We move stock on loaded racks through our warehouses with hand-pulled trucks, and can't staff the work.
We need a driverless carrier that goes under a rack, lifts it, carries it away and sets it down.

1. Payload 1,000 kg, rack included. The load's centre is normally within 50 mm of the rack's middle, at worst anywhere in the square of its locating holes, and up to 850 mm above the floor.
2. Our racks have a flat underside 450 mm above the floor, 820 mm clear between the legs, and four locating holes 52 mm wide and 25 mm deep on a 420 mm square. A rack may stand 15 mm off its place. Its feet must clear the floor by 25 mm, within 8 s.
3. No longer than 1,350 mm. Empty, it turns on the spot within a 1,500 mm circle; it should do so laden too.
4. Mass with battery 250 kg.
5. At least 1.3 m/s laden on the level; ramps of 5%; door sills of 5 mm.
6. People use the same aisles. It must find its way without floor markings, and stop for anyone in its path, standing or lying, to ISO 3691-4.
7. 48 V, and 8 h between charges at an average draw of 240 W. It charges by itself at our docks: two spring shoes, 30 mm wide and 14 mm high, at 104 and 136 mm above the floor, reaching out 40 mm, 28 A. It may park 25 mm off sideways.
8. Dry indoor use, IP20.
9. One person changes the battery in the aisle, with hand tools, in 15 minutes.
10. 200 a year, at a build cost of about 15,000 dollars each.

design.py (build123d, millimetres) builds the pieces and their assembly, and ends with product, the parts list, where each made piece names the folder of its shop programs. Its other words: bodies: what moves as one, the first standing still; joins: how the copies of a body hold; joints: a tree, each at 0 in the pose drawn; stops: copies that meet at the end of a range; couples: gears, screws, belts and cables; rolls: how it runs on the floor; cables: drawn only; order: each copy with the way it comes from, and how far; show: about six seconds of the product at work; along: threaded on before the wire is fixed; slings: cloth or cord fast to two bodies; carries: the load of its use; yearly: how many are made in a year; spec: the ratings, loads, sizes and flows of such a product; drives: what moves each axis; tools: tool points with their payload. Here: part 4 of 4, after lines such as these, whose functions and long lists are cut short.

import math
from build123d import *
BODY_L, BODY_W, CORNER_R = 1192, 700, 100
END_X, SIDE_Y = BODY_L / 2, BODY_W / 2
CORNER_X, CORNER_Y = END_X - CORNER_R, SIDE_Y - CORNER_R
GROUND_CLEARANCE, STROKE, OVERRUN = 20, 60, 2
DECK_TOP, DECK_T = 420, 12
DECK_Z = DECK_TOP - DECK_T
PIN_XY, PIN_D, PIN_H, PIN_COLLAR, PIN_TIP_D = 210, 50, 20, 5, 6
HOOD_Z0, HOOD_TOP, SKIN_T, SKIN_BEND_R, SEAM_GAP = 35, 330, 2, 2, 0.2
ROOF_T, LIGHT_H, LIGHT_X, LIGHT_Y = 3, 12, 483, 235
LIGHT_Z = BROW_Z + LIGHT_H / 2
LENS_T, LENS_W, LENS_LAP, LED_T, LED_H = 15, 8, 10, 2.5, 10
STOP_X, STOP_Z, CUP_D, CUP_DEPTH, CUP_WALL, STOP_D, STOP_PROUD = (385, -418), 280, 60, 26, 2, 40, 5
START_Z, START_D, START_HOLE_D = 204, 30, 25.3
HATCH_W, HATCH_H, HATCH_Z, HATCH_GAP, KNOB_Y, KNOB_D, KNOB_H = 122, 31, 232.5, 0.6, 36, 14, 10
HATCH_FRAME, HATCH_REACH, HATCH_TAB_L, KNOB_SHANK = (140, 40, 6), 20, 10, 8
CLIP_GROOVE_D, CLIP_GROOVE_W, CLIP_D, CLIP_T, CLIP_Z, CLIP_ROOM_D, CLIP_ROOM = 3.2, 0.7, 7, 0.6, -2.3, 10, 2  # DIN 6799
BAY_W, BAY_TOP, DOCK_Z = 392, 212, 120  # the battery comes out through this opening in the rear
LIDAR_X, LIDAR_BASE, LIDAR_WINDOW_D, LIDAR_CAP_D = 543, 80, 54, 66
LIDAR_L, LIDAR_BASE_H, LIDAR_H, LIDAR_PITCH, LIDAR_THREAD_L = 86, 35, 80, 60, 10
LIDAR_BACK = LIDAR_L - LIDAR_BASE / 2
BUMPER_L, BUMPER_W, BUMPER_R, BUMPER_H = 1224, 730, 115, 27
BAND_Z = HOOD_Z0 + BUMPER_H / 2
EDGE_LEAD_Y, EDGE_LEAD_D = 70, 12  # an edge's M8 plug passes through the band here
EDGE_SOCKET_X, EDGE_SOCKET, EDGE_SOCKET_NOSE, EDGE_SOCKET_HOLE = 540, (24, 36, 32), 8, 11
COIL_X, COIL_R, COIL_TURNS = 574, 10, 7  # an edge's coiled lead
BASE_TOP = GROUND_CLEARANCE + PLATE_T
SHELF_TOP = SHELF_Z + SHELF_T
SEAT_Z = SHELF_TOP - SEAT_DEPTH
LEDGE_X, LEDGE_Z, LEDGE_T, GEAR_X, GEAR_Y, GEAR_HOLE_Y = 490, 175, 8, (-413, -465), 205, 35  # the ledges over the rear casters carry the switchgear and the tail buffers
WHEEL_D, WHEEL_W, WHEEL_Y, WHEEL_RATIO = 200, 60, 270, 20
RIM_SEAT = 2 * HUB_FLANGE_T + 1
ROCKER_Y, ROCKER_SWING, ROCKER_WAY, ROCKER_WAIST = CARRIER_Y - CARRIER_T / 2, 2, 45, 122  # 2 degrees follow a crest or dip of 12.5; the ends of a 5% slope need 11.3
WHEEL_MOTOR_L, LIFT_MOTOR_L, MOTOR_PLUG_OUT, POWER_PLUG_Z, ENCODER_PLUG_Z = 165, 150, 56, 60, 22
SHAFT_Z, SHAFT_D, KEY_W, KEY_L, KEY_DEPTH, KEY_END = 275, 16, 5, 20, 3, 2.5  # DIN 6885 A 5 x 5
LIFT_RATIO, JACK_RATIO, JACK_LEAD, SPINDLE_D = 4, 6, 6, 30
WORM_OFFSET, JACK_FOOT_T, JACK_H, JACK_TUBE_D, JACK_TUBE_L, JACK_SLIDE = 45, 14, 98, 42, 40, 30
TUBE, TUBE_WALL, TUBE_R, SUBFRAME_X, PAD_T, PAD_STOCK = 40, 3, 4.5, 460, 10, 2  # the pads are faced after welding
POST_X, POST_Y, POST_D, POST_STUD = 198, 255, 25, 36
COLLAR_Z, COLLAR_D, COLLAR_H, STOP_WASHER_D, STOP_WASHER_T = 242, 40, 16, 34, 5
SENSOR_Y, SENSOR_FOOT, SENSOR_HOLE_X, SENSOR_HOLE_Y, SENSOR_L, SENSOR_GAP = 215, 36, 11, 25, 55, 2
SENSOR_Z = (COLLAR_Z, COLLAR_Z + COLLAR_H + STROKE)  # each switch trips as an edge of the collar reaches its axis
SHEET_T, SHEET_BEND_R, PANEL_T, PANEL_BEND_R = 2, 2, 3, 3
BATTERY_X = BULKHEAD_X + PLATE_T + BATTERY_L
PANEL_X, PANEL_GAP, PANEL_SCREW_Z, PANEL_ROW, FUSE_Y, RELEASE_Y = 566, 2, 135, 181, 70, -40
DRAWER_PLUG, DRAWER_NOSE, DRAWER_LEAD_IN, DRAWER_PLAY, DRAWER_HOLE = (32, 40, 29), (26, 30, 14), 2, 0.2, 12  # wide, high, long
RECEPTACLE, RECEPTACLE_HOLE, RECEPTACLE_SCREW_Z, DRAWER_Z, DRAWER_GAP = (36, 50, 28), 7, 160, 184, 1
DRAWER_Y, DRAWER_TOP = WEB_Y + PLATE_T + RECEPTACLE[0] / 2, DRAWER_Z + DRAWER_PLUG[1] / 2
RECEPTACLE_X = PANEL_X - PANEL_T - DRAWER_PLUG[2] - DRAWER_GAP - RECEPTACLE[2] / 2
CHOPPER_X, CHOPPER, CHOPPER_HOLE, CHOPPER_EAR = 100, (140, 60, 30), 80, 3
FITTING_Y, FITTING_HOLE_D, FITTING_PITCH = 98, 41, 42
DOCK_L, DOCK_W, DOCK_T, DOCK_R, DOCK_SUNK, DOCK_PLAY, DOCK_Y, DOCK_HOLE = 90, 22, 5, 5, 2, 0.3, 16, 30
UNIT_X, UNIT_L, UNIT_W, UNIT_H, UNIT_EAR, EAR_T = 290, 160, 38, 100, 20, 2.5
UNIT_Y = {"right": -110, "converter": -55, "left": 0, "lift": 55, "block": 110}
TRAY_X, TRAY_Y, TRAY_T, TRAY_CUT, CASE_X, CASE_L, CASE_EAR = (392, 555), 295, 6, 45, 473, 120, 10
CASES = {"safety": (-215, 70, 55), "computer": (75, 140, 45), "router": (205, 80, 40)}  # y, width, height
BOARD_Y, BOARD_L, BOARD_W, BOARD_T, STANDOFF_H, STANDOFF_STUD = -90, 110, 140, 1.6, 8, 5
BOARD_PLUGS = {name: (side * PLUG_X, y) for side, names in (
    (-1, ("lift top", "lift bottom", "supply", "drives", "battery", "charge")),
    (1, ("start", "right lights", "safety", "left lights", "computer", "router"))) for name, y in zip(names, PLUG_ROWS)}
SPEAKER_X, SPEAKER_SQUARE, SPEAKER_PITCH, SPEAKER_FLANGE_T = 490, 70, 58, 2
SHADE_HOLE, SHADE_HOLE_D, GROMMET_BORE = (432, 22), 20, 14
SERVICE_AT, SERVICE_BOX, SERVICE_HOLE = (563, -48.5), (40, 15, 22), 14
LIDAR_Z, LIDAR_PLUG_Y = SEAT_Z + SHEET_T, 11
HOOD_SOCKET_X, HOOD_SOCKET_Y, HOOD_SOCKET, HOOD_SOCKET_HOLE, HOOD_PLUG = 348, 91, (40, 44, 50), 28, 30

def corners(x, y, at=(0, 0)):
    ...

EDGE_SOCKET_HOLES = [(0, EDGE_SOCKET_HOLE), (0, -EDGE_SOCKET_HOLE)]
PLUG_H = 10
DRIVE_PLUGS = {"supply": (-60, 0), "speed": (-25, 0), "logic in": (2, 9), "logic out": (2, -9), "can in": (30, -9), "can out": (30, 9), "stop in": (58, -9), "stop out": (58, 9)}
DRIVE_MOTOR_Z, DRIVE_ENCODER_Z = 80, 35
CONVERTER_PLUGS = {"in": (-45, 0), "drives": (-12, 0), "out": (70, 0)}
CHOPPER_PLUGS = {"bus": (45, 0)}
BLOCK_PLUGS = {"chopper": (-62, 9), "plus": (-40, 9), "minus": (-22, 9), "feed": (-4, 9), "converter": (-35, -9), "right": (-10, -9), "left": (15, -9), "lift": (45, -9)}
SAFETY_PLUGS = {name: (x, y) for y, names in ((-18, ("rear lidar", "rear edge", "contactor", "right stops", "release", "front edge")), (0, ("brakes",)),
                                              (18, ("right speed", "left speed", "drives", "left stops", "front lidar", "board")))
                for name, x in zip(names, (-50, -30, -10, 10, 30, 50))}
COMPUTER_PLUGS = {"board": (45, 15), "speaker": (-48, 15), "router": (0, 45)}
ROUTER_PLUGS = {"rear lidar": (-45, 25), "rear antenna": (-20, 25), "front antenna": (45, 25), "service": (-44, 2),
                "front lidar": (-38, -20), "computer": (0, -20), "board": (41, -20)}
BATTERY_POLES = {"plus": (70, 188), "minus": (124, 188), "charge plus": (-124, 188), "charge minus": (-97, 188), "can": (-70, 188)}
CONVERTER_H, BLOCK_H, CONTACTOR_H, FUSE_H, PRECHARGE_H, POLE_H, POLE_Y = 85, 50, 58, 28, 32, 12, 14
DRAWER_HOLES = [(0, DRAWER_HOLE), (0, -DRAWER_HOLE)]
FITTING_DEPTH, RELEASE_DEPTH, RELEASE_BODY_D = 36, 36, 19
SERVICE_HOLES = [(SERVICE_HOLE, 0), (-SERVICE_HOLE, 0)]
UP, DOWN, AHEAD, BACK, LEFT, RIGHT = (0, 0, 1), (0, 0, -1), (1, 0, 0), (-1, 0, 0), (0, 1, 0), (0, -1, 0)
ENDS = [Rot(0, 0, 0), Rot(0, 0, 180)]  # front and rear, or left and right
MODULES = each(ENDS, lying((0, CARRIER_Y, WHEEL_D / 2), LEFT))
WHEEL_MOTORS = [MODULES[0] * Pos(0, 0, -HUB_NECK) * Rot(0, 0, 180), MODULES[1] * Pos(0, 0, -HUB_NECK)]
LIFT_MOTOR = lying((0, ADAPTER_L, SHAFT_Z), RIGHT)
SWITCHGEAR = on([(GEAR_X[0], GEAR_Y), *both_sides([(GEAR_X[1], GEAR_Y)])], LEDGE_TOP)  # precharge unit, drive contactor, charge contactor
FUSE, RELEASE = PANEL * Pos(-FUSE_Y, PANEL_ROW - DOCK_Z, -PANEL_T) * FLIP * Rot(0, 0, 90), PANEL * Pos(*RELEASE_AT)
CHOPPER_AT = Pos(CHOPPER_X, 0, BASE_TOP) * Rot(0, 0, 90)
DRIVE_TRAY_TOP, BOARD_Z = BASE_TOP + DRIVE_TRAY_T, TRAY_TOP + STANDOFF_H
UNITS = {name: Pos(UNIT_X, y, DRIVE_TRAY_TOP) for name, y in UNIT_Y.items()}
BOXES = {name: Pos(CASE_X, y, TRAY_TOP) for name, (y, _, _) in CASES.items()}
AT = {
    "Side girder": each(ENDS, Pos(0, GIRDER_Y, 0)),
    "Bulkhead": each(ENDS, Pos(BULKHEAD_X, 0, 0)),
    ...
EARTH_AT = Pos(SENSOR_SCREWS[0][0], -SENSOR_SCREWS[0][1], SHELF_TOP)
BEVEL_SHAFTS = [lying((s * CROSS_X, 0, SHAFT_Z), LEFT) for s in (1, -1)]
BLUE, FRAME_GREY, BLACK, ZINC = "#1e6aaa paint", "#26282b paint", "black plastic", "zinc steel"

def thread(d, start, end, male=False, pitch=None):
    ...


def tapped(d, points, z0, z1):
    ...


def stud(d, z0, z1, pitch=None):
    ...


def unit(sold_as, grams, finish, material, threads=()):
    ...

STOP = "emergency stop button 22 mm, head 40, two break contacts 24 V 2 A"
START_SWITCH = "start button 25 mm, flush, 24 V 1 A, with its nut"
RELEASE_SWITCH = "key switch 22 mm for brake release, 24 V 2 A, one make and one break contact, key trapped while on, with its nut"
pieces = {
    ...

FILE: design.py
    "Coupling": unit("jaw coupling 40 x 66, 17 N m, clamp hubs with keyed bores 16", 170, "aluminium", "aluminium"),
    "Key": unit("parallel key DIN 6885 A 5 x 5 x 20", 4, "steel", "steel"),
    "Lift switch": unit("inductive limit switch M12, 24 V 0.2 A, range 4 mm", 30, "nickel", "brass", stud(12, 0, SENSOR_L - 10, 1)),
    "Stop button": unit(STOP, 35, "#d3101c plastic", "PA6", stud(22, -CUP_DEPTH + CUP_WALL, -CUP_DEPTH - 16, 1.5)),
    "Stop contacts": unit(STOP, 45, "#e6c419 plastic", "PA6", [thread(22, (0, 0, 0), (0, 0, -17), pitch=1.5)]),
    "Start button": unit(START_SWITCH, 45, "#77797b paint", "stainless steel", stud(25, 0, -22, 1)),
    "Start nut": unit(START_SWITCH, 6, "nickel", "brass", [thread(25, (0, 0, 0), (0, 0, 4), pitch=1)]),
    "Release switch": unit(RELEASE_SWITCH, 50, "nickel", "brass", stud(22, 0, -16, 1.5)),
    "Release nut": unit(RELEASE_SWITCH, 6, "nickel", "brass", [thread(22, (0, 0, 0), (0, 0, 4), pitch=1.5)]),
    "Hood socket": unit("keyed connector 24 V 2 A, 16 poles and one coaxial, in a surface box", 90, BLACK, "PC"),
    "Light strip": unit("RGB LED strip 24 V 2 W, self-adhesive", 8, "white plastic", "silicone"),
    "Antenna": unit("Wi-Fi rod antenna 2.4 and 5 GHz with stud M6", 18, "#222222 plastic", "ABS", stud(6, 0, -10)),
    "Safety edge": unit("safety edge 15 x 26 with switch strip 8.2 kilohm, 24 V, cut to length, with coiled lead and M8 plug", 380, "#2b2a29 rubber", "rubber EPDM"),
    "Edge socket": unit("keyed socket M8, 24 V 2 A, four poles, in a surface box", 30, BLACK, "PC", tapped(4, EDGE_SOCKET_HOLES, 0, 9)),
    "Lidar": unit("safety laser scanner (lidar) IEC 61496-3 type 3, PL d, 275 degrees, protective field 3 m at a resolution of 70 mm, response 80 ms, 24 V 7 W, "
                  "one OSSD pair, eight fields picked by three input pairs, navigation data to 25 m on Ethernet", 600,
                  "#1d2026 paint", "aluminium", tapped(5, corners(LIDAR_PITCH / 2, LIDAR_PITCH / 2), 0, LIDAR_THREAD_L)),
    "Service socket": unit("Ethernet socket RJ45 in a slim surface box", 15, BLACK, "PC", tapped(3, SERVICE_HOLES, 0, 8)),
    "Grommet": unit("rubber grommet 20 x 14", 2, "black rubber", "rubber"),
    "Web grommet": unit("rubber grommet 12 x 8, for a plate of 5", 1, "black rubber", "rubber"),
    "Servo drive": unit("servo drive 48 V 30 A, peak 90 A, CANopen, with 24 V logic supply, safe torque off, encoder loop-through, and brake output on a supply of its own with release input", 750,
                        "#3a3d42 paint", "aluminium"),
    "Converter": unit("DC converter 48 V to 24 V 200 W, two fused outputs", 700, "aluminium", "aluminium"),
    "Distribution block": unit("distribution block 48 V 125 A with branch fuses, covered", 400, "#b9bcc0 plastic", "PA6"),

    "Brake chopper": unit("brake chopper for 48 V, on at 60 V, with resistor 1.5 ohm, 2.4 kW for 2 s, and thermal cut-out", 480, "aluminium", "aluminium"),
    "Safety controller": unit("two-channel safety controller 24 V 4 W, PL d, with speed and ramp monitor (SS1-r) for two encoders, inputs for two OSSD pairs, safe outputs and two force-guided relays 4 A", 400,
                              "#e6c419 plastic", "PC"),
    "Computer": unit("fanless navigation computer 24 V 25 W with inertial sensor and CAN", 1100, "#4a4e55 paint", "aluminium"),
    "Router": unit("Wi-Fi router and Ethernet switch 24 V 6 W with four ports", 400, "#2f3b4a paint", "aluminium"),
    "Speaker": unit("speaker 8 ohm 5 W", 120, BLACK, "ABS"),
    "Standoff": unit("hexagon standoff M3 x 8, male and female", 2, "brass", "brass", stud(3, 0, -STANDOFF_STUD) + tapped(3, [(0, 0)], STANDOFF_H, STANDOFF_H - 6)),
    "Battery": unit("LiFePO4 battery 48 V 40 Ah with management board, protection, thermistors and fused charge port", 21000, "#1f2a36 paint", "steel"),
    "Fuse holder": unit("fuse holder with fuse 100 A 58 V", 110, BLACK, "PA6"),
    "Contactor": unit("DC contactor 48 V 150 A with mirror contact, coil 24 V 2 W", 330, BLACK, "PA6"),
    "Precharge unit": unit("precharge unit 48 V: resistor 22 ohm 50 W and relay with mirror contact, coil 24 V 1 W", 120, "aluminium", "aluminium"),
    "Power plug": unit("drawer connector plug 48 V, two poles 120 A", 80, BLACK, "PA6", tapped(4, DRAWER_HOLES, 0, 9)),
    "Power receptacle": unit("drawer connector receptacle 48 V, two poles 120 A, finger-safe, its insert floating by 2", 90, BLACK, "PA6"),
    "Dock plug": unit("drawer connector plug 48 V, three poles 40 A and four signal poles", 60, BLACK, "PA6", tapped(4, DRAWER_HOLES, 0, 9)),
    "Dock receptacle": unit("drawer connector receptacle 48 V, three poles 40 A and four signal poles that break first, finger-safe, its insert floating by 2", 70, BLACK, "PA6"),
    "Main switch": unit("main switch 48 V 150 A", 160, "#d3101c plastic", "PA6"),
    "Charge socket": unit("charge socket, two poles, 48 V 40 A", 90, BLACK, "PA6")}
for name, threads in {"Guide post": stud(16, PAD_T, POST_STUD), "Hatch knob": stud(4, -SKIN_T - CLIP_ROOM, -KNOB_SHANK),
                      "Hatch frame": tapped(4, [(KNOB_Y, 0)], -CLIP_ROOM, -HATCH_FRAME[2])}.items():
    pieces[name]["threads"] = threads


def n(name, *numbers):
    """The copies of a piece with these numbers, or all of them."""
    return [f"{name}-{k}" for k in numbers or range(1, len(AT.get(name, [0])) + 1)]


def every(*names):
    return [copy for name in names for copy in n(name)]


def share(k, parts, *names):
    """The k-th of so many equal shares of the copies of each piece."""
    return [copy for name in names for size in [len(AT[name]) // parts] for copy in n(name)[k * size:(k + 1) * size]]


def join(how, firsts, seconds):
    """Pairs in order; a single copy is joined to each of the others."""
    count = max(len(firsts), len(seconds))
    return [[firsts[k * len(firsts) // count], seconds[k * len(seconds) // count], how] for k in range(count)]


def point(place, *at):
    return [round(v, 3) for v in (place * Pos(*at or (0, 0, 0))).position]


SIDES, FOUR = ("left", "right"), ("front left", "front right", "rear right", "rear left")
BELLOWS = every("Bellows side", "Bellows end", "Bellows corner")

bodies = {
    "frame": n("Base plate"),
    "deck": every("Deck", "Locating pin", "Pin screw", "Deck screw", "Hem screw", "Side nut strip", "End nut strip", "Long tube", "Cross tube", "Jack pad",
                  "Deck boss", "Eye boss", "Slide disc", "Flange screw", "Jack flange", "Flange set screw", "Jack spindle", "Guide post", "Switch collar", "Collar set screw",
                  "Stop washer", "Post screw", "Post washer", "Post nut"),
    "lift rotor": every("Lift rotor", "Reducer pinion"),
    "line shaft": every("Reducer shaft", "Link shaft", "Key", "Bevel pinion", "Rear bevel pinion") + n("Coupling", 1, 2, 5, 6)}
joints = [{"name": "lift", "type": "slide", "on": "frame", "moves": "deck", "at": [0, 0, DECK_Z], "axis": UP, "range": [0, STROKE]}]
couples, stops = [], []
BEVELS = [every("Bevel box", "Bevel shaft", "Bevel pinion"), every("Rear bevel box", "Rear bevel shaft", "Rear bevel pinion")]
REAR_CASTERS = (3, 2)  # the left and the right one, counted from 0


def hinge(name, base, at, axis):
    joints.append({"name": name, "type": "hinge", "on": base, "moves": name, "at": at, "axis": axis})


def geared(follows, drive, ratio, between):
    couples.append({"follows": follows, "drive": drive, "ratio": ratio, "between": between, "unit": True})


for k, side in enumerate(SIDES):
    carrier, wheel, rotor = (f"{side} {what}" for what in ("rocker", "wheel", "rotor"))
    bodies[carrier] = (share(k, 2, "Wheel carrier", "Caster pad", "Pivot tube", "Pivot bush", "Hub reducer", "Hub screw", "Wheel motor") + share(k, 3, "Motor screw")
                       + share(REAR_CASTERS[k], 4, "Caster top", "Caster screw"))
    bodies[wheel] = share(k, 2, "Wheel hub", "Wheel rim", "Tyre", "Rim screw")
    bodies[rotor] = share(k, 2, "Wheel rotor", "Sun shaft")
    # the floor sets a rocker's angle; a positive one raises the caster and lowers the drive wheel
    joints.append({"name": carrier, "type": "hinge", "on": "frame", "moves": carrier, "at": point(AT["Pivot tube"][k]), "axis": LEFT, "range": [-ROCKER_SWING, ROCKER_SWING]})
    hinge(wheel, carrier, point(MODULES[k], 0, 0, RIM_SEAT), LEFT)
    hinge(rotor, carrier, point(WHEEL_MOTORS[k]), LEFT)
    geared(rotor, wheel, -WHEEL_RATIO, share(k, 2, "Sun shaft", "Wheel hub"))
    stops += [{"joint": carrier, "at": -ROCKER_SWING, "between": n("Wheel carrier", k + 1) + n("Buffer", k + 1)},
              {"joint": carrier, "at": ROCKER_SWING, "between": n("Caster pad", k + 1) + n("Tail buffer", k + 1)}]
for k, corner in enumerate(FOUR):
    swivel, wheels, nut_wheel = f"{corner} caster", f"{corner} caster wheels", f"{corner} worm wheel"
    bodies[swivel], bodies[wheels], bodies[nut_wheel] = (share(k, 4, name) for name in ("Caster fork", "Caster wheels", "Jack wheel"))
    hinge(swivel, f"{SIDES[REAR_CASTERS.index(k)]} rocker" if k in REAR_CASTERS else "frame", point(AT["Caster fork"][k]), UP)
    hinge(wheels, swivel, point(AT["Caster wheels"][k]), LEFT)
    hinge(nut_wheel, "frame", point(AT["Jack wheel"][k]), UP)
    geared(nut_wheel, "lift", -360 / JACK_LEAD, share(k, 4, "Jack wheel", "Jack spindle"))
# The motor drives the line shaft, this both cross shafts, and these all four worm wheels; the couples run the other way, as a tree from the deck
# The gearboxes being of opposite hand, both crown wheels lie on the robot's left, so the cross shafts turn against each other and all four spindles rise together
for k, end in enumerate(("front", "rear")):
    shaft = f"{end} cross shaft"
    bodies[shaft] = BEVELS[k][1:2] + share(k, 2, "Jack worm") + n("Coupling", 4 * k + 3, 4 * k + 4)
    hinge(shaft, "frame", point(BEVEL_SHAFTS[k]), (LEFT, RIGHT)[k])
    geared(shaft, f"{FOUR[2 * k]} worm wheel", JACK_RATIO, n("Jack worm", 2 * k + 1) + n("Jack wheel", 2 * k + 1))
hinge("line shaft", "frame", [0, 0, SHAFT_Z], AHEAD)
hinge("lift rotor", "frame", point(LIFT_MOTOR), LEFT)
geared("line shaft", "front cross shaft", 1, ["Bevel pinion-1", "Bevel shaft-1"])
geared("lift rotor", "line shaft", -LIFT_RATIO, ["Reducer pinion-1", "Reducer shaft-1"])

GIRDERS, WEBS = n("Side girder", 1, 2, 2, 1), n("Web") + n("Rear web", 2, 1)
ROOFS = every("Front slot roof", "Rear slot roof")
joins = [
    # chassis, rockers and subframe: MIG fillets; hood: TIG, ground flush outside
    *join("weld", n("Base plate"), every("Side girder", "Bulkhead") + WEBS),
    *join("weld", n("Bulkhead"), WEBS), *join("weld", n("Bulkhead"), GIRDERS),
    *join("weld", n("Jack shelf"), n("Bulkhead")), *join("weld", n("Jack shelf"), WEBS), *join("weld", n("Jack shelf"), GIRDERS), *join("weld", n("Jack shelf"), n("Stop bar") * 2),
    *join("weld", n("Caster plate"), n("Web")), *join("weld", n("Caster plate"), n("Side girder")), *join("weld", n("Ledge"), n("Rear web")), *join("weld", n("Ledge"), n("Side girder")),
    *join("weld", n("Battery tray"), every("Rear web", "Tray nut")), *join("weld", n("Pivot socket", 1, 3, 2, 4), every("Rear web", "Side girder")),
    *join("weld", n("Bumper lug"), GIRDERS + WEBS[2:]), *join("weld", n("Pin lug"), WEBS),
    *join("weld", n("Wheel carrier"), n("Pivot tube")), *join("weld", n("Wheel carrier"), n("Caster pad")),
    *join("weld", n("Long tube"), n("Cross tube") * 2), *join("weld", n("Long tube", 1, 2, 2, 1), n("Jack pad")),
    *join("weld", n("Long tube", 1, 2, 2, 1) + n("Cross tube", 1, 1, 2, 2), n("Deck boss")), *join("weld", n("Cross tube", 3, 4), n("Eye boss")),
    *join("weld", n("Skirt"), every("Brow", "Top ring", "Front slot floor", "Rear slot floor", "Stop bracket", "Hatch frame") + ROOFS),
    *join("weld", every("Front slot floor", "Rear slot floor"), ROOFS), *join("weld", n("Brow"), ROOFS), *join("weld", n("Top ring"), n("Brow")),
    *join("press", n("Pivot tube"), n("Pivot bush")), *join("press", n("Jack shelf"), n("Plate dowel")), *join("press", n("Bumper band"), n("Band pin")),
    *join("press", every("Reducer plate", "Jack shelf"), n("Gearbox dowel")), *join("press", n("Jack shelf"), n("Jack dowel")),
    *join("snap", n("Hatch knob"), n("Knob clip")),
    *join("glue", n("Wheel rim"), n("Tyre")),
    *join("clamp", n("Sun shaft") + n("Reducer pinion"), n("Wheel rotor") + n("Lift rotor")),
    *join("clamp", n("Reducer shaft"), n("Coupling", 1, 5)), *join("clamp", n("Link shaft"), n("Coupling", 1, 2, 5, 6)), *join("clamp", every("Bevel pinion", "Rear bevel pinion"), n("Coupling", 2, 6)),
    *join("clamp", every("Bevel shaft", "Rear bevel shaft"), n("Coupling", 3, 4, 7, 8)), *join("clamp", n("Jack worm"), n("Coupling", 3, 4, 7, 8)),
    # the bellows' mitres are sewn through a tape, which isn't drawn
    *join("sew", n("Bellows side", 2, 1, 1, 2), n("Bellows corner")), *join("sew", n("Bellows end"), n("Bellows corner")),
    *join("glue", n("Bellows side"), n("Side nut strip")), *join("glue", n("Bellows end"), n("End nut strip")),
    *join("glue", ROOFS, n("Light lens")), *join("glue", n("Skirt"), n("Antenna pocket")), *join("glue", n("Light lens"), n("Light strip")),
    # a safety edge is sold with a self-adhesive foot rail and a moulded lead-out, both drawn as part of it
    *join("glue", n("Bumper band"), n("Safety edge")), *join("glue", n("Bumper band"), n("Bumper cap")),
    *join("glue", n("Battery clamp"), n("Battery pad")), *join("snap", n("Lidar bracket"), n("Grommet")), *join("snap", n("Rear web", 2), n("Web grommet"))]


def put(names, way=UP, travel=60):
    return [{"put": names, "from": way, "travel": travel}]


def path(names, *moves):
    return [{"put": names, "path": [list(move) for move in moves]}]


def along(names, travel=60):
    """Each copy comes in along its own z axis; those that share a direction go in together."""
    ways = {}
    for copy in names:
        name, _, k = copy.rpartition("-")
        place = AT[name][int(k) - 1]
        ways.setdefault(tuple(round(a - b, 2) + 0 for a, b in zip(point(place, 0, 0, 1), point(place))), []).append(copy)
    return [{"put": some, "from": way, "travel": travel} for way, some in ways.items()]


def group(name, *steps):
    return [{"group": name, "steps": [step for some in steps for step in some]}]


def far(way, length):
    return [length * v for v in way]


def rocker(k):
    """The rocker goes in from below and its pin from the side; the drive unit, built on the bench, follows through the girder's arch."""
    out, inward = (LEFT, RIGHT)[k], (RIGHT, LEFT)[k]
    mine = lambda *names: share(k, 2, *names)
    half = lambda s: [copy for copy, place in zip(n("Hub screw"), AT["Hub screw"]) if copy in mine("Hub screw") and s * place.position.X > 0]
    return (group(f"rocker {k + 1}", put(mine("Wheel carrier")), put(mine("Pivot tube"), out, 80), put(mine("Caster pad"), DOWN), along(mine("Pivot bush"), 30))
            + put([f"@rocker {k + 1}"], DOWN, 200) + put(mine("Pivot pin"), out, 200) + put(mine("Keeper"), UP, 20) + along(mine("Keeper screw"), 30)
            + group(f"wheel {k + 1}", put(mine("Wheel rim")), put(mine("Tyre"), out, 70))
            + group(f"drive unit {k + 1}", put(mine("Hub reducer", "Wheel hub", "Sun shaft")),
                    put(mine("Wheel motor", "Wheel rotor"), inward), along(share(k, 3, "Motor screw"), 170),
                    put([f"@wheel {k + 1}"], out, 70), along(mine("Rim screw"), 80))
            + put([f"@drive unit {k + 1}"], out, 360)
            + [step for s in (1, -1) for step in path(half(s), far(inward, 80), far(AHEAD, 45 * s), far(UP, 250))])


def lift_end(k):
    """Shafts, bevel gearbox and jacks of one end: each is let down into its seat and pushed along it onto its shaft; the gearbox is dowelled and screwed."""
    out, sides = (AHEAD, BACK)[k], ((LEFT, RIGHT), (RIGHT, LEFT))[k]
    mine, drop = lambda *names: share(k, 2, *names), far(UP, 200)
    steps = group(f"link {k + 1}", put(mine("Link shaft")), put(mine("Key"), UP, 20))
    for names in (n("Coupling", 4 * k + 1), [f"@link {k + 1}"], n("Coupling", 4 * k + 2), BEVELS[k]):
        steps += path(names, far(out, JACK_SLIDE), drop)
    steps += along(share(k + 1, 3, "Gearbox dowel"), 120) + along(share(k + 1, 3, "Gearbox screw"), 120)
    for j, side in enumerate(sides):
        steps += path(n("Coupling", 4 * k + 3 + j), far(side, JACK_SLIDE), drop)
        steps += path(share(2 * k + j, 4, "Jack housing", "Jack worm", "Jack wheel", "Jack spindle"), far(side, JACK_SLIDE - 2), drop)
    return steps


def guide(k):
    mine = lambda *names: share(k, 4, *names)
    collar = put(n("Switch collar"), UP, 170) + along(n("Collar set screw"), 20)
    return (group(f"guide {k + 1}", put(mine("Guide post")), collar if k == 1 else [],
                  put(mine("Guide bush"), DOWN, 140), put(mine("Stop washer"), DOWN, 20), along(mine("Post screw"), 30))
            + put([f"@guide {k + 1}"], UP, 280))


def lidar(k):
    mine = lambda *names: share(k, 2, *names)
    socket = put(n("Service socket"), UP, 90) + along(n("Socket screw"), 20)
    return (group(f"lidar {k + 1}", put(mine("Lidar bracket")), put(mine("Lidar"), UP, 90), along(mine("Lidar screw"), 20), along(mine("Grommet"), 20), socket if k == 0 else [])
            + put([f"@lidar {k + 1}"], UP, 200))


def bumper(k):
    mine, out = lambda *names: share(k, 2, *names), (AHEAD, BACK)[k]
    caps = [step for j, side in enumerate(((LEFT, RIGHT), (RIGHT, LEFT))[k]) for step in put(n("Bumper cap", 2 * k + 1 + j), side, 30)]
    return (group(f"bumper {k + 1}", put(mine("Bumper band")), put(mine("Band pin"), out, 30), put(mine("Safety edge"), out, 160), caps)
            + put([f"@bumper {k + 1}"], out, 220) + along(mine("Band screw"), 30))


def corner_light(k):
    x, y = corners(1, 1)[k]
    return path(n("Light lens", k + 1), (-150 * x, -100 * y, 0), far(UP, 100)) + path(n("Light strip", k + 1), (-150 * x, -100 * y, 0), far(UP, 100))


order = [
    *put(n("Base plate")), *put(n("Bulkhead"), UP, 220), *put(every("Web", "Rear web"), UP, 220), *put(n("Side girder"), UP, 320),
    *group("battery tray", put(n("Battery tray")), along(n("Tray nut"), 20)),
    *along(n("Pivot socket"), 20), *put(["@battery tray"], UP, 280), *put(every("Caster plate", "Ledge"), UP, 230), *put(n("Jack shelf"), UP, 130), *put(n("Stop bar"), UP, 130),
    *put(n("Bumper lug", 1, 4), LEFT), *put(n("Bumper lug", 2, 3), RIGHT), *put(n("Pin lug", 1, 2), AHEAD), *put(n("Pin lug", 3, 4) + n("Bumper lug", 5, 6), BACK),
    *along(n("Skirt buffer"), 30), *along(n("Cable hook"), 30), *along(n("Hook screw"), 30), *along(every("Buffer", "Tail buffer"), 30), *rocker(0), *rocker(1),
    *[step for k in range(4) for step in put(share(k, 4, "Caster top", "Caster fork", "Caster wheels"), DOWN, 140)], *along(n("Caster screw"), 140),
    *group("drive tray", put(n("Drive tray")), put(every("Servo drive", "Converter", "Distribution block")), along(n("Unit screw"), 120)),
    *put(["@drive tray"], AHEAD, 450), *along(n("Drive tray screw"), 40), *put(n("Speaker"), UP, 300), *along(n("Speaker screw"), 60),
    *put(n("Brake chopper"), UP, 300), *along(n("Chopper screw"), 60),
    *put(n("Plate dowel"), UP, 120), *put(n("Reducer plate"), UP, 120), *along(n("Plate screw"), 120),
    *group("lift gearmotor", put(every("Lift reducer", "Reducer shaft", "Reducer pinion")), put(every("Lift motor", "Lift rotor"), LEFT), along(share(2, 3, "Motor screw"), 160)),
    *put(["@lift gearmotor"], UP, 120), *along(share(0, 3, "Gearbox dowel"), 120), *along(share(0, 3, "Gearbox screw"), 120), *lift_end(0), *lift_end(1),
    *put(n("Jack flange")), *along(n("Flange set screw"), 50),  # to level the four flanges, a jack is drawn back in its seat and its worm turned, jaw by jaw of its coupling
    *along(n("Jack dowel"), 150), *along(n("Jack screw"), 150),  # once the flanges are level
    *[step for k in range(4) for step in guide(k)], *along(n("Bush screw"), 180),
    *group("switches", put(n("Sensor bracket")), put(n("Lift switch"), LEFT), along(n("Switch nut"))),
    *put(["@switches"], UP, 180), *along(n("Bracket screw", 1, 2), 180), *put(n("Earth screw"), UP, 180), *put(n("Hood socket"), UP, 180), *along(n("Hood socket screw"), 180),
    *group("control tray", put(n("Control tray")), put(every("Safety controller", "Computer", "Router")), along(n("Case screw"), 80),
           along(n("Standoff"), 80), put(n("Interface board"), UP, 80), along(n("Board screw"), 80)),
    *put(["@control tray"], AHEAD, 220), *along(n("Control tray screw"), 100),
    *put(every("Precharge unit", "Contactor"), UP, 150), *along(n("Switchgear screw"), 100),
    *put(every("Power receptacle", "Dock receptacle"), UP, 150), *along(n("Receptacle screw"), 50),
    *along(n("Web grommet"), 20), *put(n("Edge socket", 1), AHEAD), *put(n("Edge socket", 2), BACK), *along(n("Edge socket screw"), 15),
    *lidar(0), *lidar(1), *along(n("Bracket screw")[2:], 100),
    *group("subframe", put(n("Long tube")), put(n("Cross tube")), put(every("Deck boss", "Eye boss")), put(n("Jack pad"), DOWN)),
    *put(n("Slide disc")), *put(["@subframe"]), *along(n("Flange screw")),
    *put(n("Post washer")), *put(n("Post nut")),  # with the deck down, so that the bushes centre the posts; each is held by its flats
    *[step for k in (0, 1) for step in group(f"antenna {k + 1}", put(n("Antenna pocket", k + 1)), put(n("Antenna", k + 1), UP, 170), put(n("Antenna nut", k + 1), DOWN, 20))],
    *group("hatch", put(n("Hatch")), put(n("Hatch knob"), AHEAD, 30), put(n("Knob clip"), RIGHT, 15)),
    *group("hood", put(n("Skirt")), put(ROOFS, UP, 40), put(n("Brow"), UP, 40), put(every("Front slot floor", "Rear slot floor"), DOWN, 280),
           put(n("Stop bracket"), DOWN, 280), put(n("Hatch frame"), DOWN, 230), put(n("Top ring"), UP, 20),
           *[corner_light(k) for k in range(4)], put(["@antenna 1"], (-1, 1, 0), 60), put(["@antenna 2"], (1, -1, 0), 60),
           along(n("Stop cup")), along(n("Stop button")), put(n("Stop contacts", 1, 3), RIGHT, 40), put(n("Stop contacts", 2, 4), LEFT, 40),
           put(n("Start button"), RIGHT), put(n("Start nut"), LEFT), put(["@hatch"], AHEAD, 30)),
    *put(["@hood"], UP, 400), *along(n("Hood screw"), 100),
    *group("bellows", put(n("Bellows corner")), put(n("Bellows side", 1), RIGHT), put(n("Bellows side", 2), LEFT), put(n("Bellows end", 1), AHEAD), put(n("Bellows end", 2), BACK),
           put(n("Side nut strip", 1), RIGHT), put(n("Side nut strip", 2), LEFT), put(n("End nut strip", 1), AHEAD), put(n("End nut strip", 2), BACK)),
    *put(["@bellows"], UP, 100), *put(every("Side clamp strip", "End clamp strip"), UP, 100), *along(n("Clamp screw"), 100),
    *group("deck", put(n("Deck")), put(n("Locating pin"), UP, 20), along(n("Pin screw"), 30)),
    *put(["@deck"]), *along(n("Deck screw"), 80), *along(n("Hem screw"), 30),  # the nut strips lie outside the pleats, where a finger backs them
    # what is serviced goes on last, from outside: each bumper is plugged in on its way, the battery takes its five plugs, and the panel is wired on the bench
    *bumper(0), *bumper(1), *put(n("Battery"), BACK, 480),
    *group("battery clamp", put(n("Battery clamp")), put(n("Battery pad"), AHEAD, 40)), *put(["@battery clamp"], BACK, 170), *along(n("Battery screw"), 30),
    *group("dock", put(n("Contact block")), along(n("Dock contact"), 20), along(n("Dock sleeve"), 30), along(n("Dock screw"), 50), along(n("Dock washer"), 30), along(n("Dock nut"), 30)),
    *group("charge panel", put(n("Charge panel")), put(["@dock"], BACK, 60), along(n("Block screw"), 40), put(every("Main switch", "Charge socket", "Release switch"), BACK, 90),
           along(n("Fitting screw"), 40), along(n("Fitting nut"), 60), put(n("Release nut"), AHEAD), put(n("Fuse holder"), AHEAD), along(n("Fuse screw")), along(n("Fuse nut")),
           put(every("Power plug", "Dock plug"), AHEAD), along(n("Plug screw"))),
    *put(["@charge panel"], BACK, 100), *along(n("Panel screw"), 50)]


def plug(base, table, name, height):
    return tuple(point(base, *table[name], height))


def drive(which, name):
    return plug(UNITS[which], DRIVE_PLUGS, name, UNIT_H + PLUG_H)


def box(which, name):
    table = {"safety": SAFETY_PLUGS, "computer": COMPUTER_PLUGS, "router": ROUTER_PLUGS}[which]
    return plug(BOXES[which], table, name, CASES[which][2] + PLUG_H)


def board(name):
    return plug(Pos(CASE_X, BOARD_Y, BOARD_Z), BOARD_PLUGS, name, BOARD_T)


def terminal(name):
    return plug(UNITS["block"], BLOCK_PLUGS, name, BLOCK_H + PLUG_H)


def converter(name):
    return plug(UNITS["converter"], CONVERTER_PLUGS, name, CONVERTER_H + PLUG_H)


def battery(name, dy=0, dz=0):
    """The end of a pole; or, for an angled plug, a place on its side."""
    y, z = BATTERY_POLES[name]
    return (-BATTERY_X - POLE_H + 3 * bool(dy or dz), y + dy, z + dz)


def pole(k, side, dx=0, dy=0):
    """The top of a stud of the precharge unit (0), the drive contactor (1) or the charge contactor (2); or a ring lug's place on its side."""
    return tuple(point(SWITCHGEAR[k], dx, side * POLE_Y + dy, (CONTACTOR_H if k else PRECHARGE_H) + POLE_H - 6 * bool(dx or dy)))


def coil(k):
    return tuple(point(SWITCHGEAR[k], -29, 0, 40))


def outlet(side, dy, z):
    """Where a lead of the chassis leaves the front of a hood socket."""
    return (HOOD_SOCKET_X + HOOD_SOCKET[0] / 2, side * (HOOD_SOCKET_Y + dy), z)


def plug_side(side, dx, dz):
    """Where a lead of the charge panel enters the left (1) or right (-1) drawer plug, from inboard."""
    end = (PANEL_T - PANEL_X + DRAWER_PLUG[2] / 2 + dx, side * (DRAWER_Y - DRAWER_PLUG[0] / 2), DRAWER_Z + dz)
    return [(end[0], end[1] - side * 24, end[2]), end]


def receptacle_top(side, dx, dy=0):
    return (dx - RECEPTACLE_X, side * DRAWER_Y + dy, DRAWER_TOP)


def lift_to(end, z):
    return (*end[:2], z)


def ahead_to(end, x):
    return (x, *end[1:])


def land(end, z):
    """Down onto a socket that faces up."""
    return [lift_to(end, z), end]


def arch(start, end, z):
    return [start, lift_to(start, z), *land(end, z)]


def duct(x, lane, end):
    """Forward from x in a lane (y, z) between girder and skirt, then in and down to a socket."""
    return [(x, *lane), (end[0], *lane), *land(end, lane[1])]


def dive(x, lane, start, z, turn, inward):
    """Forward in a lane, down to z ahead of the wheel arch, and in through the girder's window."""
    return [(x, *lane), (start, *lane), (start + 60, lane[0], z), (turn, lane[0], z), (turn, inward, z)]


def over_step(x, lane, turn, end):
    """Forward in the right lane, and in over the girder's step, short of the start button, which must rise with the hood."""
    y, z = lane
    return [(x, *lane), (turn, *lane), (turn + 56, y + 56, z), (end[0], y + 56, z), *land(end, z)]


def hood_lead(side, k):
    """The free tail of a lead of the hood, and its place in the plug."""
    return land((HOOD_SOCKET_X + 6 * (k - 2), side * HOOD_SOCKET_Y, SHELF_TOP + HOOD_SOCKET[2] + PLUG_H), LOOM_Z)


def cable(d, colour, *corners_, start="frame", end="frame"):
    """A cable through its corners, each rounded to four diameters where there is room."""
    spots = [Vector(p) for p in corners_]
    legs = [b - a for a, b in zip(spots, spots[1:])]
    wanted = [0, *(4 * d * math.tan(math.radians(a.get_angle(b)) / 2) for a, b in zip(legs, legs[1:])), 0]
    fit = [min(1, leg.length / (wanted[k] + wanted[k + 1] or 1)) for k, leg in enumerate(legs)]
    back = [0, *(w * min(a, b) for w, a, b in zip(wanted[1:], fit, fit[1:])), 0]
    through = []
    for k, leg in enumerate(legs):
        way = leg.normalized()
        ends = [spots[k] + way * back[k], spots[k + 1] - way * back[k + 1]]
        if (ends[1] - ends[0]).length < 2:
            ends = ends[-1:] if k == len(legs) - 1 else ends[:1]
        through += [["frame", [round(v, 2) for v in p], [round(v, 4) for v in way]] for p in ends]
    through[0][0], through[-1][0] = start, end
    return {"d": d, "finish": f"{colour} rubber", "through": through}


def motor_cable(d, colour, motor, plug_z, which, drive_z, body, *over):
    a, b = Vector(point(motor, MOTOR_PLUG_OUT, 0, plug_z)), Vector(point(UNITS[which], -UNIT_L / 2 - PLUG_H, 0, drive_z))
    if over:
        return cable(d, colour, a, (over[0][0], a.Y, a.Z), *over, (over[-1][0], b.Y, b.Z), b)
    bow = Vector((a.X + b.X) / 2, (a.Y + b.Y) / 2, max(a.Z, b.Z) + 20)  # slack for the rocker
    return {"d": d, "finish": f"{colour} rubber", "through": [[body, list(a), AHEAD], ["frame", list(bow), list(Vector(b.X - a.X, 1.6 * (b.Y - a.Y)).normalized())], ["frame", list(b), AHEAD]]}


def coiled_lead(place):
    """From a safety edge, through the band and round its coil, to the socket."""
    pitch = EDGE_LEAD_Y / COIL_TURNS
    spots = [((END_X, EDGE_LEAD_Y, BAND_Z), BACK)]
    for k in range(4 * COIL_TURNS + 1):
        sin, cos = math.sin(k * math.pi / 2), math.cos(k * math.pi / 2)
        spots.append(((COIL_X - COIL_R * sin, EDGE_LEAD_Y - pitch * k / 4, BAND_Z + COIL_R * (cos - 1)), Vector(-cos, -pitch / (2 * math.pi * COIL_R), -sin).normalized()))
    spots.append(((EDGE_SOCKET_X + EDGE_SOCKET[0] / 2 + EDGE_SOCKET_NOSE, 0, BAND_Z), BACK))
    return {"d": 3, "finish": "yellow rubber", "through": [["frame", point(place, *at), point(place, *way)] for at, way in spots]}


INNER, OUTER, LANES, LOW_LANE = 323, 338, (226, 235, 244), 212  # the lanes between girder and skirt
LOOM_Y, LOOM_Z = (292, 298, 304), 321  # the hood's leads are tied under its ring, inboard of the girders
STOP_ENDS = [tuple(point(place, 0, 0, -46)) for place in AT["Stop contacts"]]
LED_R = CORNER_R - SKIN_T - LENS_W - LED_T + 0.2
LED_X, LED_Y = LIGHT_X - LENS_LAP / 2 - 0.5, LIGHT_Y - LENS_LAP / 2
ANTENNA_ENDS = [tuple(point(place, 0, 0, -10)) for place in AT["Antenna"]]
LIDAR_PLUG, GROMMET_X, GROMMET_Z = LIDAR_X - LIDAR_BACK - 14, SHADE_HOLE[0], SEAT_Z + SHADE_HOLE[1]
STUD_X, FUSE_X = FITTING_DEPTH + POLE_H / 2 - PANEL_X, FUSE_H + POLE_H / 2 + PANEL_T - PANEL_X
SWITCH_END = COLLAR_D / 2 + SENSOR_GAP + SENSOR_L - POST_Y
DOCK_ENDS = [(12 - PANEL_X, -DOCK_HOLE, DOCK_Z + s * DOCK_Y) for s in (1, -1)]
SERVICE_PLUG = (SERVICE_AT[0] - SERVICE_BOX[0] / 2, SERVICE_AT[1], LIDAR_Z + 15)
RELEASE_END = tuple(point(RELEASE, RELEASE_BODY_D / 2, 0, 6 - RELEASE_DEPTH))
EDGE_OUTLETS = [(s * EDGE_SOCKET_X, -EDGE_SOCKET[1] / 2, BAND_Z) for s in (1, -1)]


def lidar_lead(end, side, x=GROMMET_X):
    """From a socket of the front (1) or rear (-1) lidar toward the grommet on its side."""
    return [(end * LIDAR_PLUG, side * LIDAR_PLUG_Y, LIDAR_Z + 15), (end * x, side * LIDAR_PLUG_Y, GROMMET_Z)]


# Rails
#   48 V, battery, 40 A mean and 120 A peak, 16 mm2: plus > power plug > fuse 100 A > main switch > power plug > drive contactor > distribution block; minus > block.
#   48 V, 2 A: the precharge unit bridges the open contactor for 0.5 s, five times 22 ohm x 4.5 mF of the drives; only then does the contactor close.
#   60 V, 40 A for 1.5 s, 4 mm2: the brake chopper lies across the drives in the block, and takes a stop's 2 kW and 1.4 kJ if the battery's path is open.
#   48 V, 5 A: behind the main switch, ahead of the contactor, 16 mm2 as far as its own fuse of 10 A in the block > converter.
#   48 V, 28 A, 6 mm2: dock contacts > dock plug > charge contactor > the battery's charge port; the manual socket lies across that port, by the same plug.
#   24 V, 4 A, converter > interface board, which fuses the computer, safety controller with the lidars, router, lights, switches and charge contactor.
#   24 V, 3 A, converter > logic of the three drives, which keep encoders and CAN alive with the contactor open.
#   24 V, 1.5 A of these: from the right drive through the safety controller's two relays in series, and back to the brake supply of all three drives.
# Loads and inputs
#   Each motor (25 A, peak 75 A, 4 mm2): its servo drive by the orange cable; its brake and encoder: the same drive by the green one.
#   Safety controller: reads both wheels' encoders, four stop buttons, two edges, the release switch, each lidar's OSSD pair, and the mirror contacts of
#   contactor and precharge relay. It feeds the lidars, and picks their protective fields by the wheels' speed and direction, on complementary safe outputs:
#   0.5 m from the bumper up to 0.3 m/s, 1.3 m up to 0.8 m/s, 2.1 m up to 1.5 m/s. A broken field, a lidar's fault or a cut lead stops the robot.
#   Every stop is a monitored ramp (SS1-r, IEC 61800-5-2): after 0.15 s the drives brake at 1.0 m/s2, and stand in 1.35 m. At standstill, or at once if a wheel
#   is 0.1 m/s over the ramp, the safety controller takes the torque off, cuts the brakes' supply and opens the contactor. A failed ramp is seen in 0.1 s and
#   the brakes close in 0.1 s more; they give 1.15 m/s2 and the tyres 1.0 at least, so the robot stands in 1.65 m. Down a 5% slope it keeps that field and runs at 1.0 m/s.
#   The edges back the lidars up. Where a field is drawn back to the bumper, at the dock, the safety controller holds the speed to 0.03 m/s (SLS).
#   Release switch: both contacts go to the safety controller alone. While it is on, or the charge panel is off, the torque stays off and no reset is taken.
#   Turned on at standstill, it has the controller feed and release the wheel brakes for pushing; a stop button, an edge or 0.3 m/s closes them until it is turned again.
#   Lift switches and start button: inputs of the board, which also passes the button on as the safety controller's reset.
#   Lights and charge contactor: outputs of the board. Drives and battery: CAN, by the board.
#   Lidars' data, antennas and service socket: the router. Speaker: the computer. There is no fan.
# The leads' own plugs, ring lugs with their lock nuts, and cable ties are not drawn
cables = [
    # on the charge panel; none of these leads leaves it
    cable(8, "red", (FUSE_X, FUSE_Y + POLE_Y + 5, PANEL_ROW), (FUSE_X, FUSE_Y + 36, PANEL_ROW + 6), *plug_side(1, 4, 13)),
    cable(8, "red", (FUSE_X, FUSE_Y - POLE_Y, PANEL_ROW - 5), (STUD_X + 2, FITTING_Y - 13, DOCK_Z + 3.5)),
    cable(8, "red", (STUD_X + 2, FITTING_Y + 11, DOCK_Z + 4), (STUD_X + 2, FITTING_Y + 11, 148), *plug_side(1, 4, 0)),
    cable(5, "red", DOCK_ENDS[0], ahead_to(DOCK_ENDS[0], -535), (-535, -65, 162), *plug_side(-1, -6, 0)),
    cable(5, "black", DOCK_ENDS[1], ahead_to(DOCK_ENDS[1], STUD_X), (STUD_X, 15 - FITTING_Y, DOCK_Z - 1)),
    *[cable(5, colour, (STUD_X, y, DOCK_Z + 4), (STUD_X, y, z), *plug_side(-1, 7, dz)) for colour, y, z, dz in (("red", -FITTING_Y - 11, 150, 0), ("black", 11 - FITTING_Y, 165, 13))],
    cable(4, "yellow", RELEASE_END, (RELEASE_END[0], -70, PANEL_ROW), *plug_side(-1, -6, 13)),
    # 48 V
    cable(8, "red", *arch(battery("plus", dz=9), receptacle_top(1, -7), 234)),
    cable(8, "red", receptacle_top(1, 7, -8), lift_to(receptacle_top(1, 7, -8), LANES[2]), pole(1, -1, -3, -4)),
    cable(8, "black", battery("minus", dy=9), (-498, INNER, 194), *dive(-420, (INNER, LANES[0]), 112, 162, *terminal("minus")[:2]), terminal("minus")),

    cable(8, "red", pole(1, 1, dy=5), *dive(GEAR_X[1], (INNER, LANES[1]), 125, 172, *terminal("plus")[:2]), terminal("plus")),
    cable(8, "red", pole(1, -1, dx=-5), (-520, GEAR_Y - POLE_Y, LANES[2]), *dive(-520, (INNER, LANES[2]), 136, 182, *terminal("feed")[:2]), terminal("feed")),
    *[cable(3, "red", *arch(pole(1, s), pole(0, s), 264)) for s in (1, -1)],
    *[cable(8, "black", *arch(terminal(which), drive(which, "supply"), z)) for which, z in (("right", 200), ("left", 188), ("lift", 176))],
    cable(6, "black", *arch(terminal("converter"), converter("in"), 160)),
    cable(6, "black", *land(plug(CHOPPER_AT, CHOPPER_PLUGS, "bus", CHOPPER[2] + PLUG_H), 88)[::-1], (CHOPPER_X, 119, 88), (160, 119, 88), (190, 119, 116), *land(terminal("chopper"), 116)),
    # charging
    cable(5, "red", receptacle_top(-1, 7, 8), lift_to(receptacle_top(-1, 7, 8), LANES[2]), pole(2, 1, -3, 4)),
    cable(5, "red", receptacle_top(-1, 7, -8), lift_to(receptacle_top(-1, 7, -8), 240), pole(2, -1, -3, 4)),
    cable(5, "red", pole(2, -1, dx=-5), (-499, -GEAR_Y - POLE_Y, 245), (-499, -GEAR_Y - POLE_Y, 188), battery("charge plus", dy=-9)),
    cable(5, "black", *arch(receptacle_top(-1, -7, 8), battery("charge minus", dz=9), 226)),
    # motors, with their brakes and encoders
    *[motor_cable(d, colour, WHEEL_MOTORS[k], plug_z, side, drive_z, f"{side} rocker") for k, side in enumerate(SIDES)
      for d, colour, plug_z, drive_z in ((9, "orange", -POWER_PLUG_Z, DRIVE_MOTOR_Z), (6, "green", ENCODER_PLUG_Z - WHEEL_MOTOR_L, DRIVE_ENCODER_Z))],
    motor_cable(9, "orange", LIFT_MOTOR, -POWER_PLUG_Z, "lift", DRIVE_MOTOR_Z, "frame", (105, 140, 185), (105, UNIT_Y["lift"], 165)),
    motor_cable(6, "green", LIFT_MOTOR, ENCODER_PLUG_Z - LIFT_MOTOR_L, "lift", DRIVE_ENCODER_Z, "frame", (126, 100, SHAFT_Z), (126, 100, DRIVE_TRAY_TOP + DRIVE_ENCODER_Z)),
    # 24 V and data
    cable(6, "black", *arch(converter("out"), board("supply"), 173)),
    cable(4, "black", *arch(converter("drives"), drive("lift", "logic in"), 167)),
    *[cable(4, "black", *arch(drive(a, "logic out"), drive(b, "logic in"), 158)) for a, b in (("lift", "left"), ("left", "right"))],
    cable(4, "grey", board("safety"), lift_to(board("safety"), 222), (535, -125, 222), *land(box("safety", "board"), 222)),
    cable(5, "grey", board("computer"), lift_to(board("computer"), 215), (LIDAR_X, 0, 215), *land(box("computer", "board"), 215)),
    cable(4, "grey", board("router"), lift_to(board("router"), 206), (500, 90, 206), *land(box("router", "board"), 206)),
    cable(5, "blue", *arch(box("computer", "router"), box("router", "computer"), 216)),
    cable(4, "violet", *arch(board("drives"), drive("right", "can in"), 182)),
    *[cable(4, colour, *arch(drive(a, f"{bus} out"), drive(b, f"{bus} in"), 158)) for a, b in (("right", "left"), ("left", "lift")) for bus, colour in (("can", "violet"), ("stop", "yellow"))],
    cable(4, "violet", battery("can"), ahead_to(battery("can"), -518), (-518, -70, LANES[0]), (-538, -140, LANES[0]), (-538, -290, LANES[0]),
          *dive(-510, (-339, LANES[0]), 120, 168, 248, -225), (400, -225, 168), (400, -170, 190), (400, -57, 190), *land(board("battery"), 190)),
    cable(4, "grey", coil(2), ahead_to(coil(2), -514), (-514, -290, LANES[0]),
          *dive(-495, (-327, LANES[0]), 120, 176, 234, -215), (392, -215, 176), (392, -170, 190), (392, -39, 190), *land(board("charge"), 190)),
    cable(5, "black", *lidar_lead(1, 1, box("router", "front lidar")[0]), *land(box("router", "front lidar"), GROMMET_Z)),
    cable(5, "black", SERVICE_PLUG, ahead_to(SERVICE_PLUG, LIDAR_PLUG), (429, -5, 256), (429, 30, GROMMET_Z), *land(box("router", "service"), GROMMET_Z)),
    cable(5, "black", *lidar_lead(-1, 1), (-GROMMET_X, 250, GROMMET_Z), (-GROMMET_X, 295, 204), (-GROMMET_X, OUTER, 204), *duct(-380, (OUTER, LOW_LANE), box("router", "rear lidar"))),
    cable(3, "black", (SPEAKER_X - 19, 0, BASE_TOP + 26), (440, 28, BASE_TOP + 26), (389, 28, BASE_TOP + 26), (389, 28, 208), *land(box("computer", "speaker"), 208)),
    *[cable(4, "grey", (POST_X, SWITCH_END, z), (POST_X, y, z), (POST_X, y, low), (380, y, low), *land(board(name), low))
      for name, z, y, low in (("lift top", SENSOR_Z[1], -126, 170), ("lift bottom", SENSOR_Z[0], -132, 178))],
    # stop circuit
    cable(5, "black", *lidar_lead(1, -1), (GROMMET_X, -150, GROMMET_Z), *land(box("safety", "front lidar"), GROMMET_Z)),
    cable(5, "black", *lidar_lead(-1, -1), *over_step(-GROMMET_X, (-INNER, LANES[2]), 332, box("safety", "rear lidar"))),
    cable(5, "yellow", coil(1), ahead_to(coil(1), -550), (-550, 120, 213), (-550, -120, 213), (-550, -200, LANES[2]), (-535, -310, LANES[2]),
          *over_step(-500, (-333, LANES[2]), 336, box("safety", "contactor"))),
    cable(3, "yellow", point(SWITCHGEAR[0], 10, -33, 25), point(SWITCHGEAR[0], 10, -48, 25), (-492, GEAR_Y - 48, 208), point(SWITCHGEAR[1], -27, -6, 40)),
    *[coiled_lead(place) for place in ENDS],
    cable(3, "yellow", EDGE_OUTLETS[0], (EDGE_SOCKET_X, -60, BAND_Z), (562, -125, BAND_Z), (562, -125, 222), *land(box("safety", "front edge"), 222)),
    cable(3, "yellow", EDGE_OUTLETS[1], (-EDGE_SOCKET_X, -160, BAND_Z), (-548, -200, BAND_Z), (-548, -200, 200), (-500, -290, 200), (-478, -320, 205),
          *over_step(-450, (-320, LANES[1]), 332, box("safety", "rear edge"))),
    cable(4, "yellow", *land(receptacle_top(-1, -7, -8), LANES[0])[::-1], (-527, -290, LANES[0]),
          *dive(-505, (-333, LANES[0]), 120, 160, 262, -260), (box("safety", "release")[0], -260, 160), (box("safety", "release")[0], -260, 226), *land(box("safety", "release"), 226)),
    cable(4, "yellow", *land(drive("right", "logic out"), 158)[::-1], (292, -242, 158), (404, -242, 158), (404, -242, 228), *land(box("safety", "brakes"), 228)),
    *[cable(4, "yellow", drive(side, "speed"), lift_to(drive(side, "speed"), 204), (395, y, 204), (x, y - 28, 222), *land(box("safety", f"{side} speed"), 222))
      for side, y, x in (("right", -136, 423), ("left", -124, 437))],
    cable(4, "yellow", drive("right", "stop in"), lift_to(drive("right", "stop in"), 196), (445, -135, 196), (463, -165, 222), *land(box("safety", "drives"), 222)),
    # from the hood's sockets on
    cable(5, "yellow", outlet(1, -12, 246), ahead_to(outlet(1, -12, 246), 402), (402, HOOD_SOCKET_Y - 12, 214), (440, -70, 214), (470, -130, 230), *land(box("safety", "left stops"), 230)),
    cable(5, "yellow", outlet(-1, 12, 249), ahead_to(outlet(-1, 12, 249), 400), *land(box("safety", "right stops"), 249)),
    cable(4, "white", outlet(1, 0, 234), ahead_to(outlet(1, 0, 234), 450), (450, HOOD_SOCKET_Y, 200), (480, -75, 200), *land(board("left lights"), 200)),
    cable(3, "black", outlet(1, 12, 232), ahead_to(outlet(1, 12, 232), 390), *land(box("router", "rear antenna"), 232)),
    cable(4, "grey", outlet(-1, 6, 234), ahead_to(outlet(-1, 6, 234), 450), *land(board("start"), 234)),
    cable(4, "white", outlet(-1, -3, 234), ahead_to(outlet(-1, -3, 234), 460), *land(board("right lights"), 234)),
    cable(3, "black", outlet(-1, -12, 234), ahead_to(outlet(-1, -12, 234), 488), (488, 12 - HOOD_SOCKET_Y, 212), (488, 200, 212), *land(box("router", "front antenna"), 212)),
    # on the hood, which is wired on the bench and plugged in once it is down
    *[cable(4, "yellow", STOP_ENDS[k], (STOP_X[0], s * 255, STOP_Z), (STOP_X[0], s * 255, LOOM_Z), *hood_lead(s, place)) for k, s, place in ((0, 1, 2), (1, -1, 1))],
    *[cable(4, "yellow", STOP_ENDS[k], (STOP_X[1], s * 255, STOP_Z), (STOP_X[1], s * 255, LOOM_Z), (-370, s * LOOM_Y[0], LOOM_Z), (378, s * LOOM_Y[0], LOOM_Z), *hood_lead(s, 0))
      for k, s in ((2, 1), (3, -1))],
    cable(4, "grey", (STOP_X[0], 30 - SIDE_Y, START_Z), (STOP_X[0], -304, START_Z), (412, -304, START_Z), (412, -304, LOOM_Z), *hood_lead(-1, 2)),
    cable(3, "black", ANTENNA_ENDS[0], lift_to(ANTENNA_ENDS[0], 56), (540, -329, 56), (540, -329, 247), (428, -330, 247), (428, -330, LOOM_Z), *hood_lead(-1, 3)),
    cable(3, "black", ANTENNA_ENDS[1], lift_to(ANTENNA_ENDS[1], 56), (-540, 329, 56), (-540, 329, 249), (-500, 341, 249), (-464, 341, 249), (-464, 330, LOOM_Z),
          (-400, LOOM_Y[1], LOOM_Z), (386, LOOM_Y[1], LOOM_Z), *hood_lead(1, 1)),
    *[cable(4, "white", (CORNER_X + LED_R, s * LED_Y, LIGHT_Z), (CORNER_X + LED_R, s * 160, LIGHT_Z), (450, s * 160, LOOM_Z), *hood_lead(s, 4)) for s in (1, -1)],
    *[cable(4, "white", *[(end * x, s * y, LIGHT_Z) for end in (1, -1) for x, y in ((LED_X, CORNER_Y + LED_R), (400, CORNER_Y + LED_R), (345, LOOM_Y[2]))[::end]]) for s in (1, -1)],
    # the deck's earth strap, with a loop for the stroke
    cable(4, "green", point(EARTH_AT, 0, 0, 5), point(EARTH_AT, 0, 0, 70), (110, 200, 320), (100, POST_Y, 350), (150, POST_Y, 371), point(AT["Post washer"][0], -15, 0, 3), end="deck")]

product = {
    "name": "Wellwit lifting mobile robot",
    "yearly": 200,
    "pieces": pieces, "bodies": bodies, "joins": joins, "joints": joints, "stops": stops, "couples": couples,
    "slings": [[panel, "frame", "deck"] for panel in BELLOWS],
    # Wheels: 3.2 N m x 20 x 0.9. Lift: 2.4 N m x 24 x 2 pi / 6 mm x 0.21, at 2880 rpm.
    "drives": [*[{"joint": f"{side} wheel", "by": share(k, 2, "Wheel motor", "Wheel rotor"), "rated": 57, "peak": 120, "speed": 860, "brake": True} for k, side in enumerate(SIDES)],
               {"joint": "lift", "by": ["Lift motor-1", "Lift rotor-1"], "rated": 12500, "peak": 25000, "speed": 12, "brake": True}],
    "tools": [{"on": "Deck-1", "at": [0, 0, DECK_TOP], "payload_kg": 1000}],
    "carries": [{"on": ["Deck-1"], "newtons": 9810}],
    "rolls": {"along": AHEAD, "wheels": [[f"{side} wheel", f"Tyre-{k + 1}"] for k, side in enumerate(SIDES)]
              + [[f"{corner} caster wheels", f"Caster wheels-{k + 1}"] for k, corner in enumerate(FOUR)]},
    "cables": cables, "order": order,
    "show": [{"move": {"roll": 400}, "seconds": 1.2}, {"light": True, "seconds": 0.3}, {"move": {"lift": STROKE}, "seconds": 1.8},
             {"move": {"roll": 900}, "seconds": 1.4}, {"move": {"lift": 0}, "seconds": 1.5}],
    "spec": {"size": [BUMPER_L, BUMPER_W, DECK_TOP + PIN_H], "grams": 250000, "volts": 48, "watts": 240, "ip": 20, "run_hours": 8}}
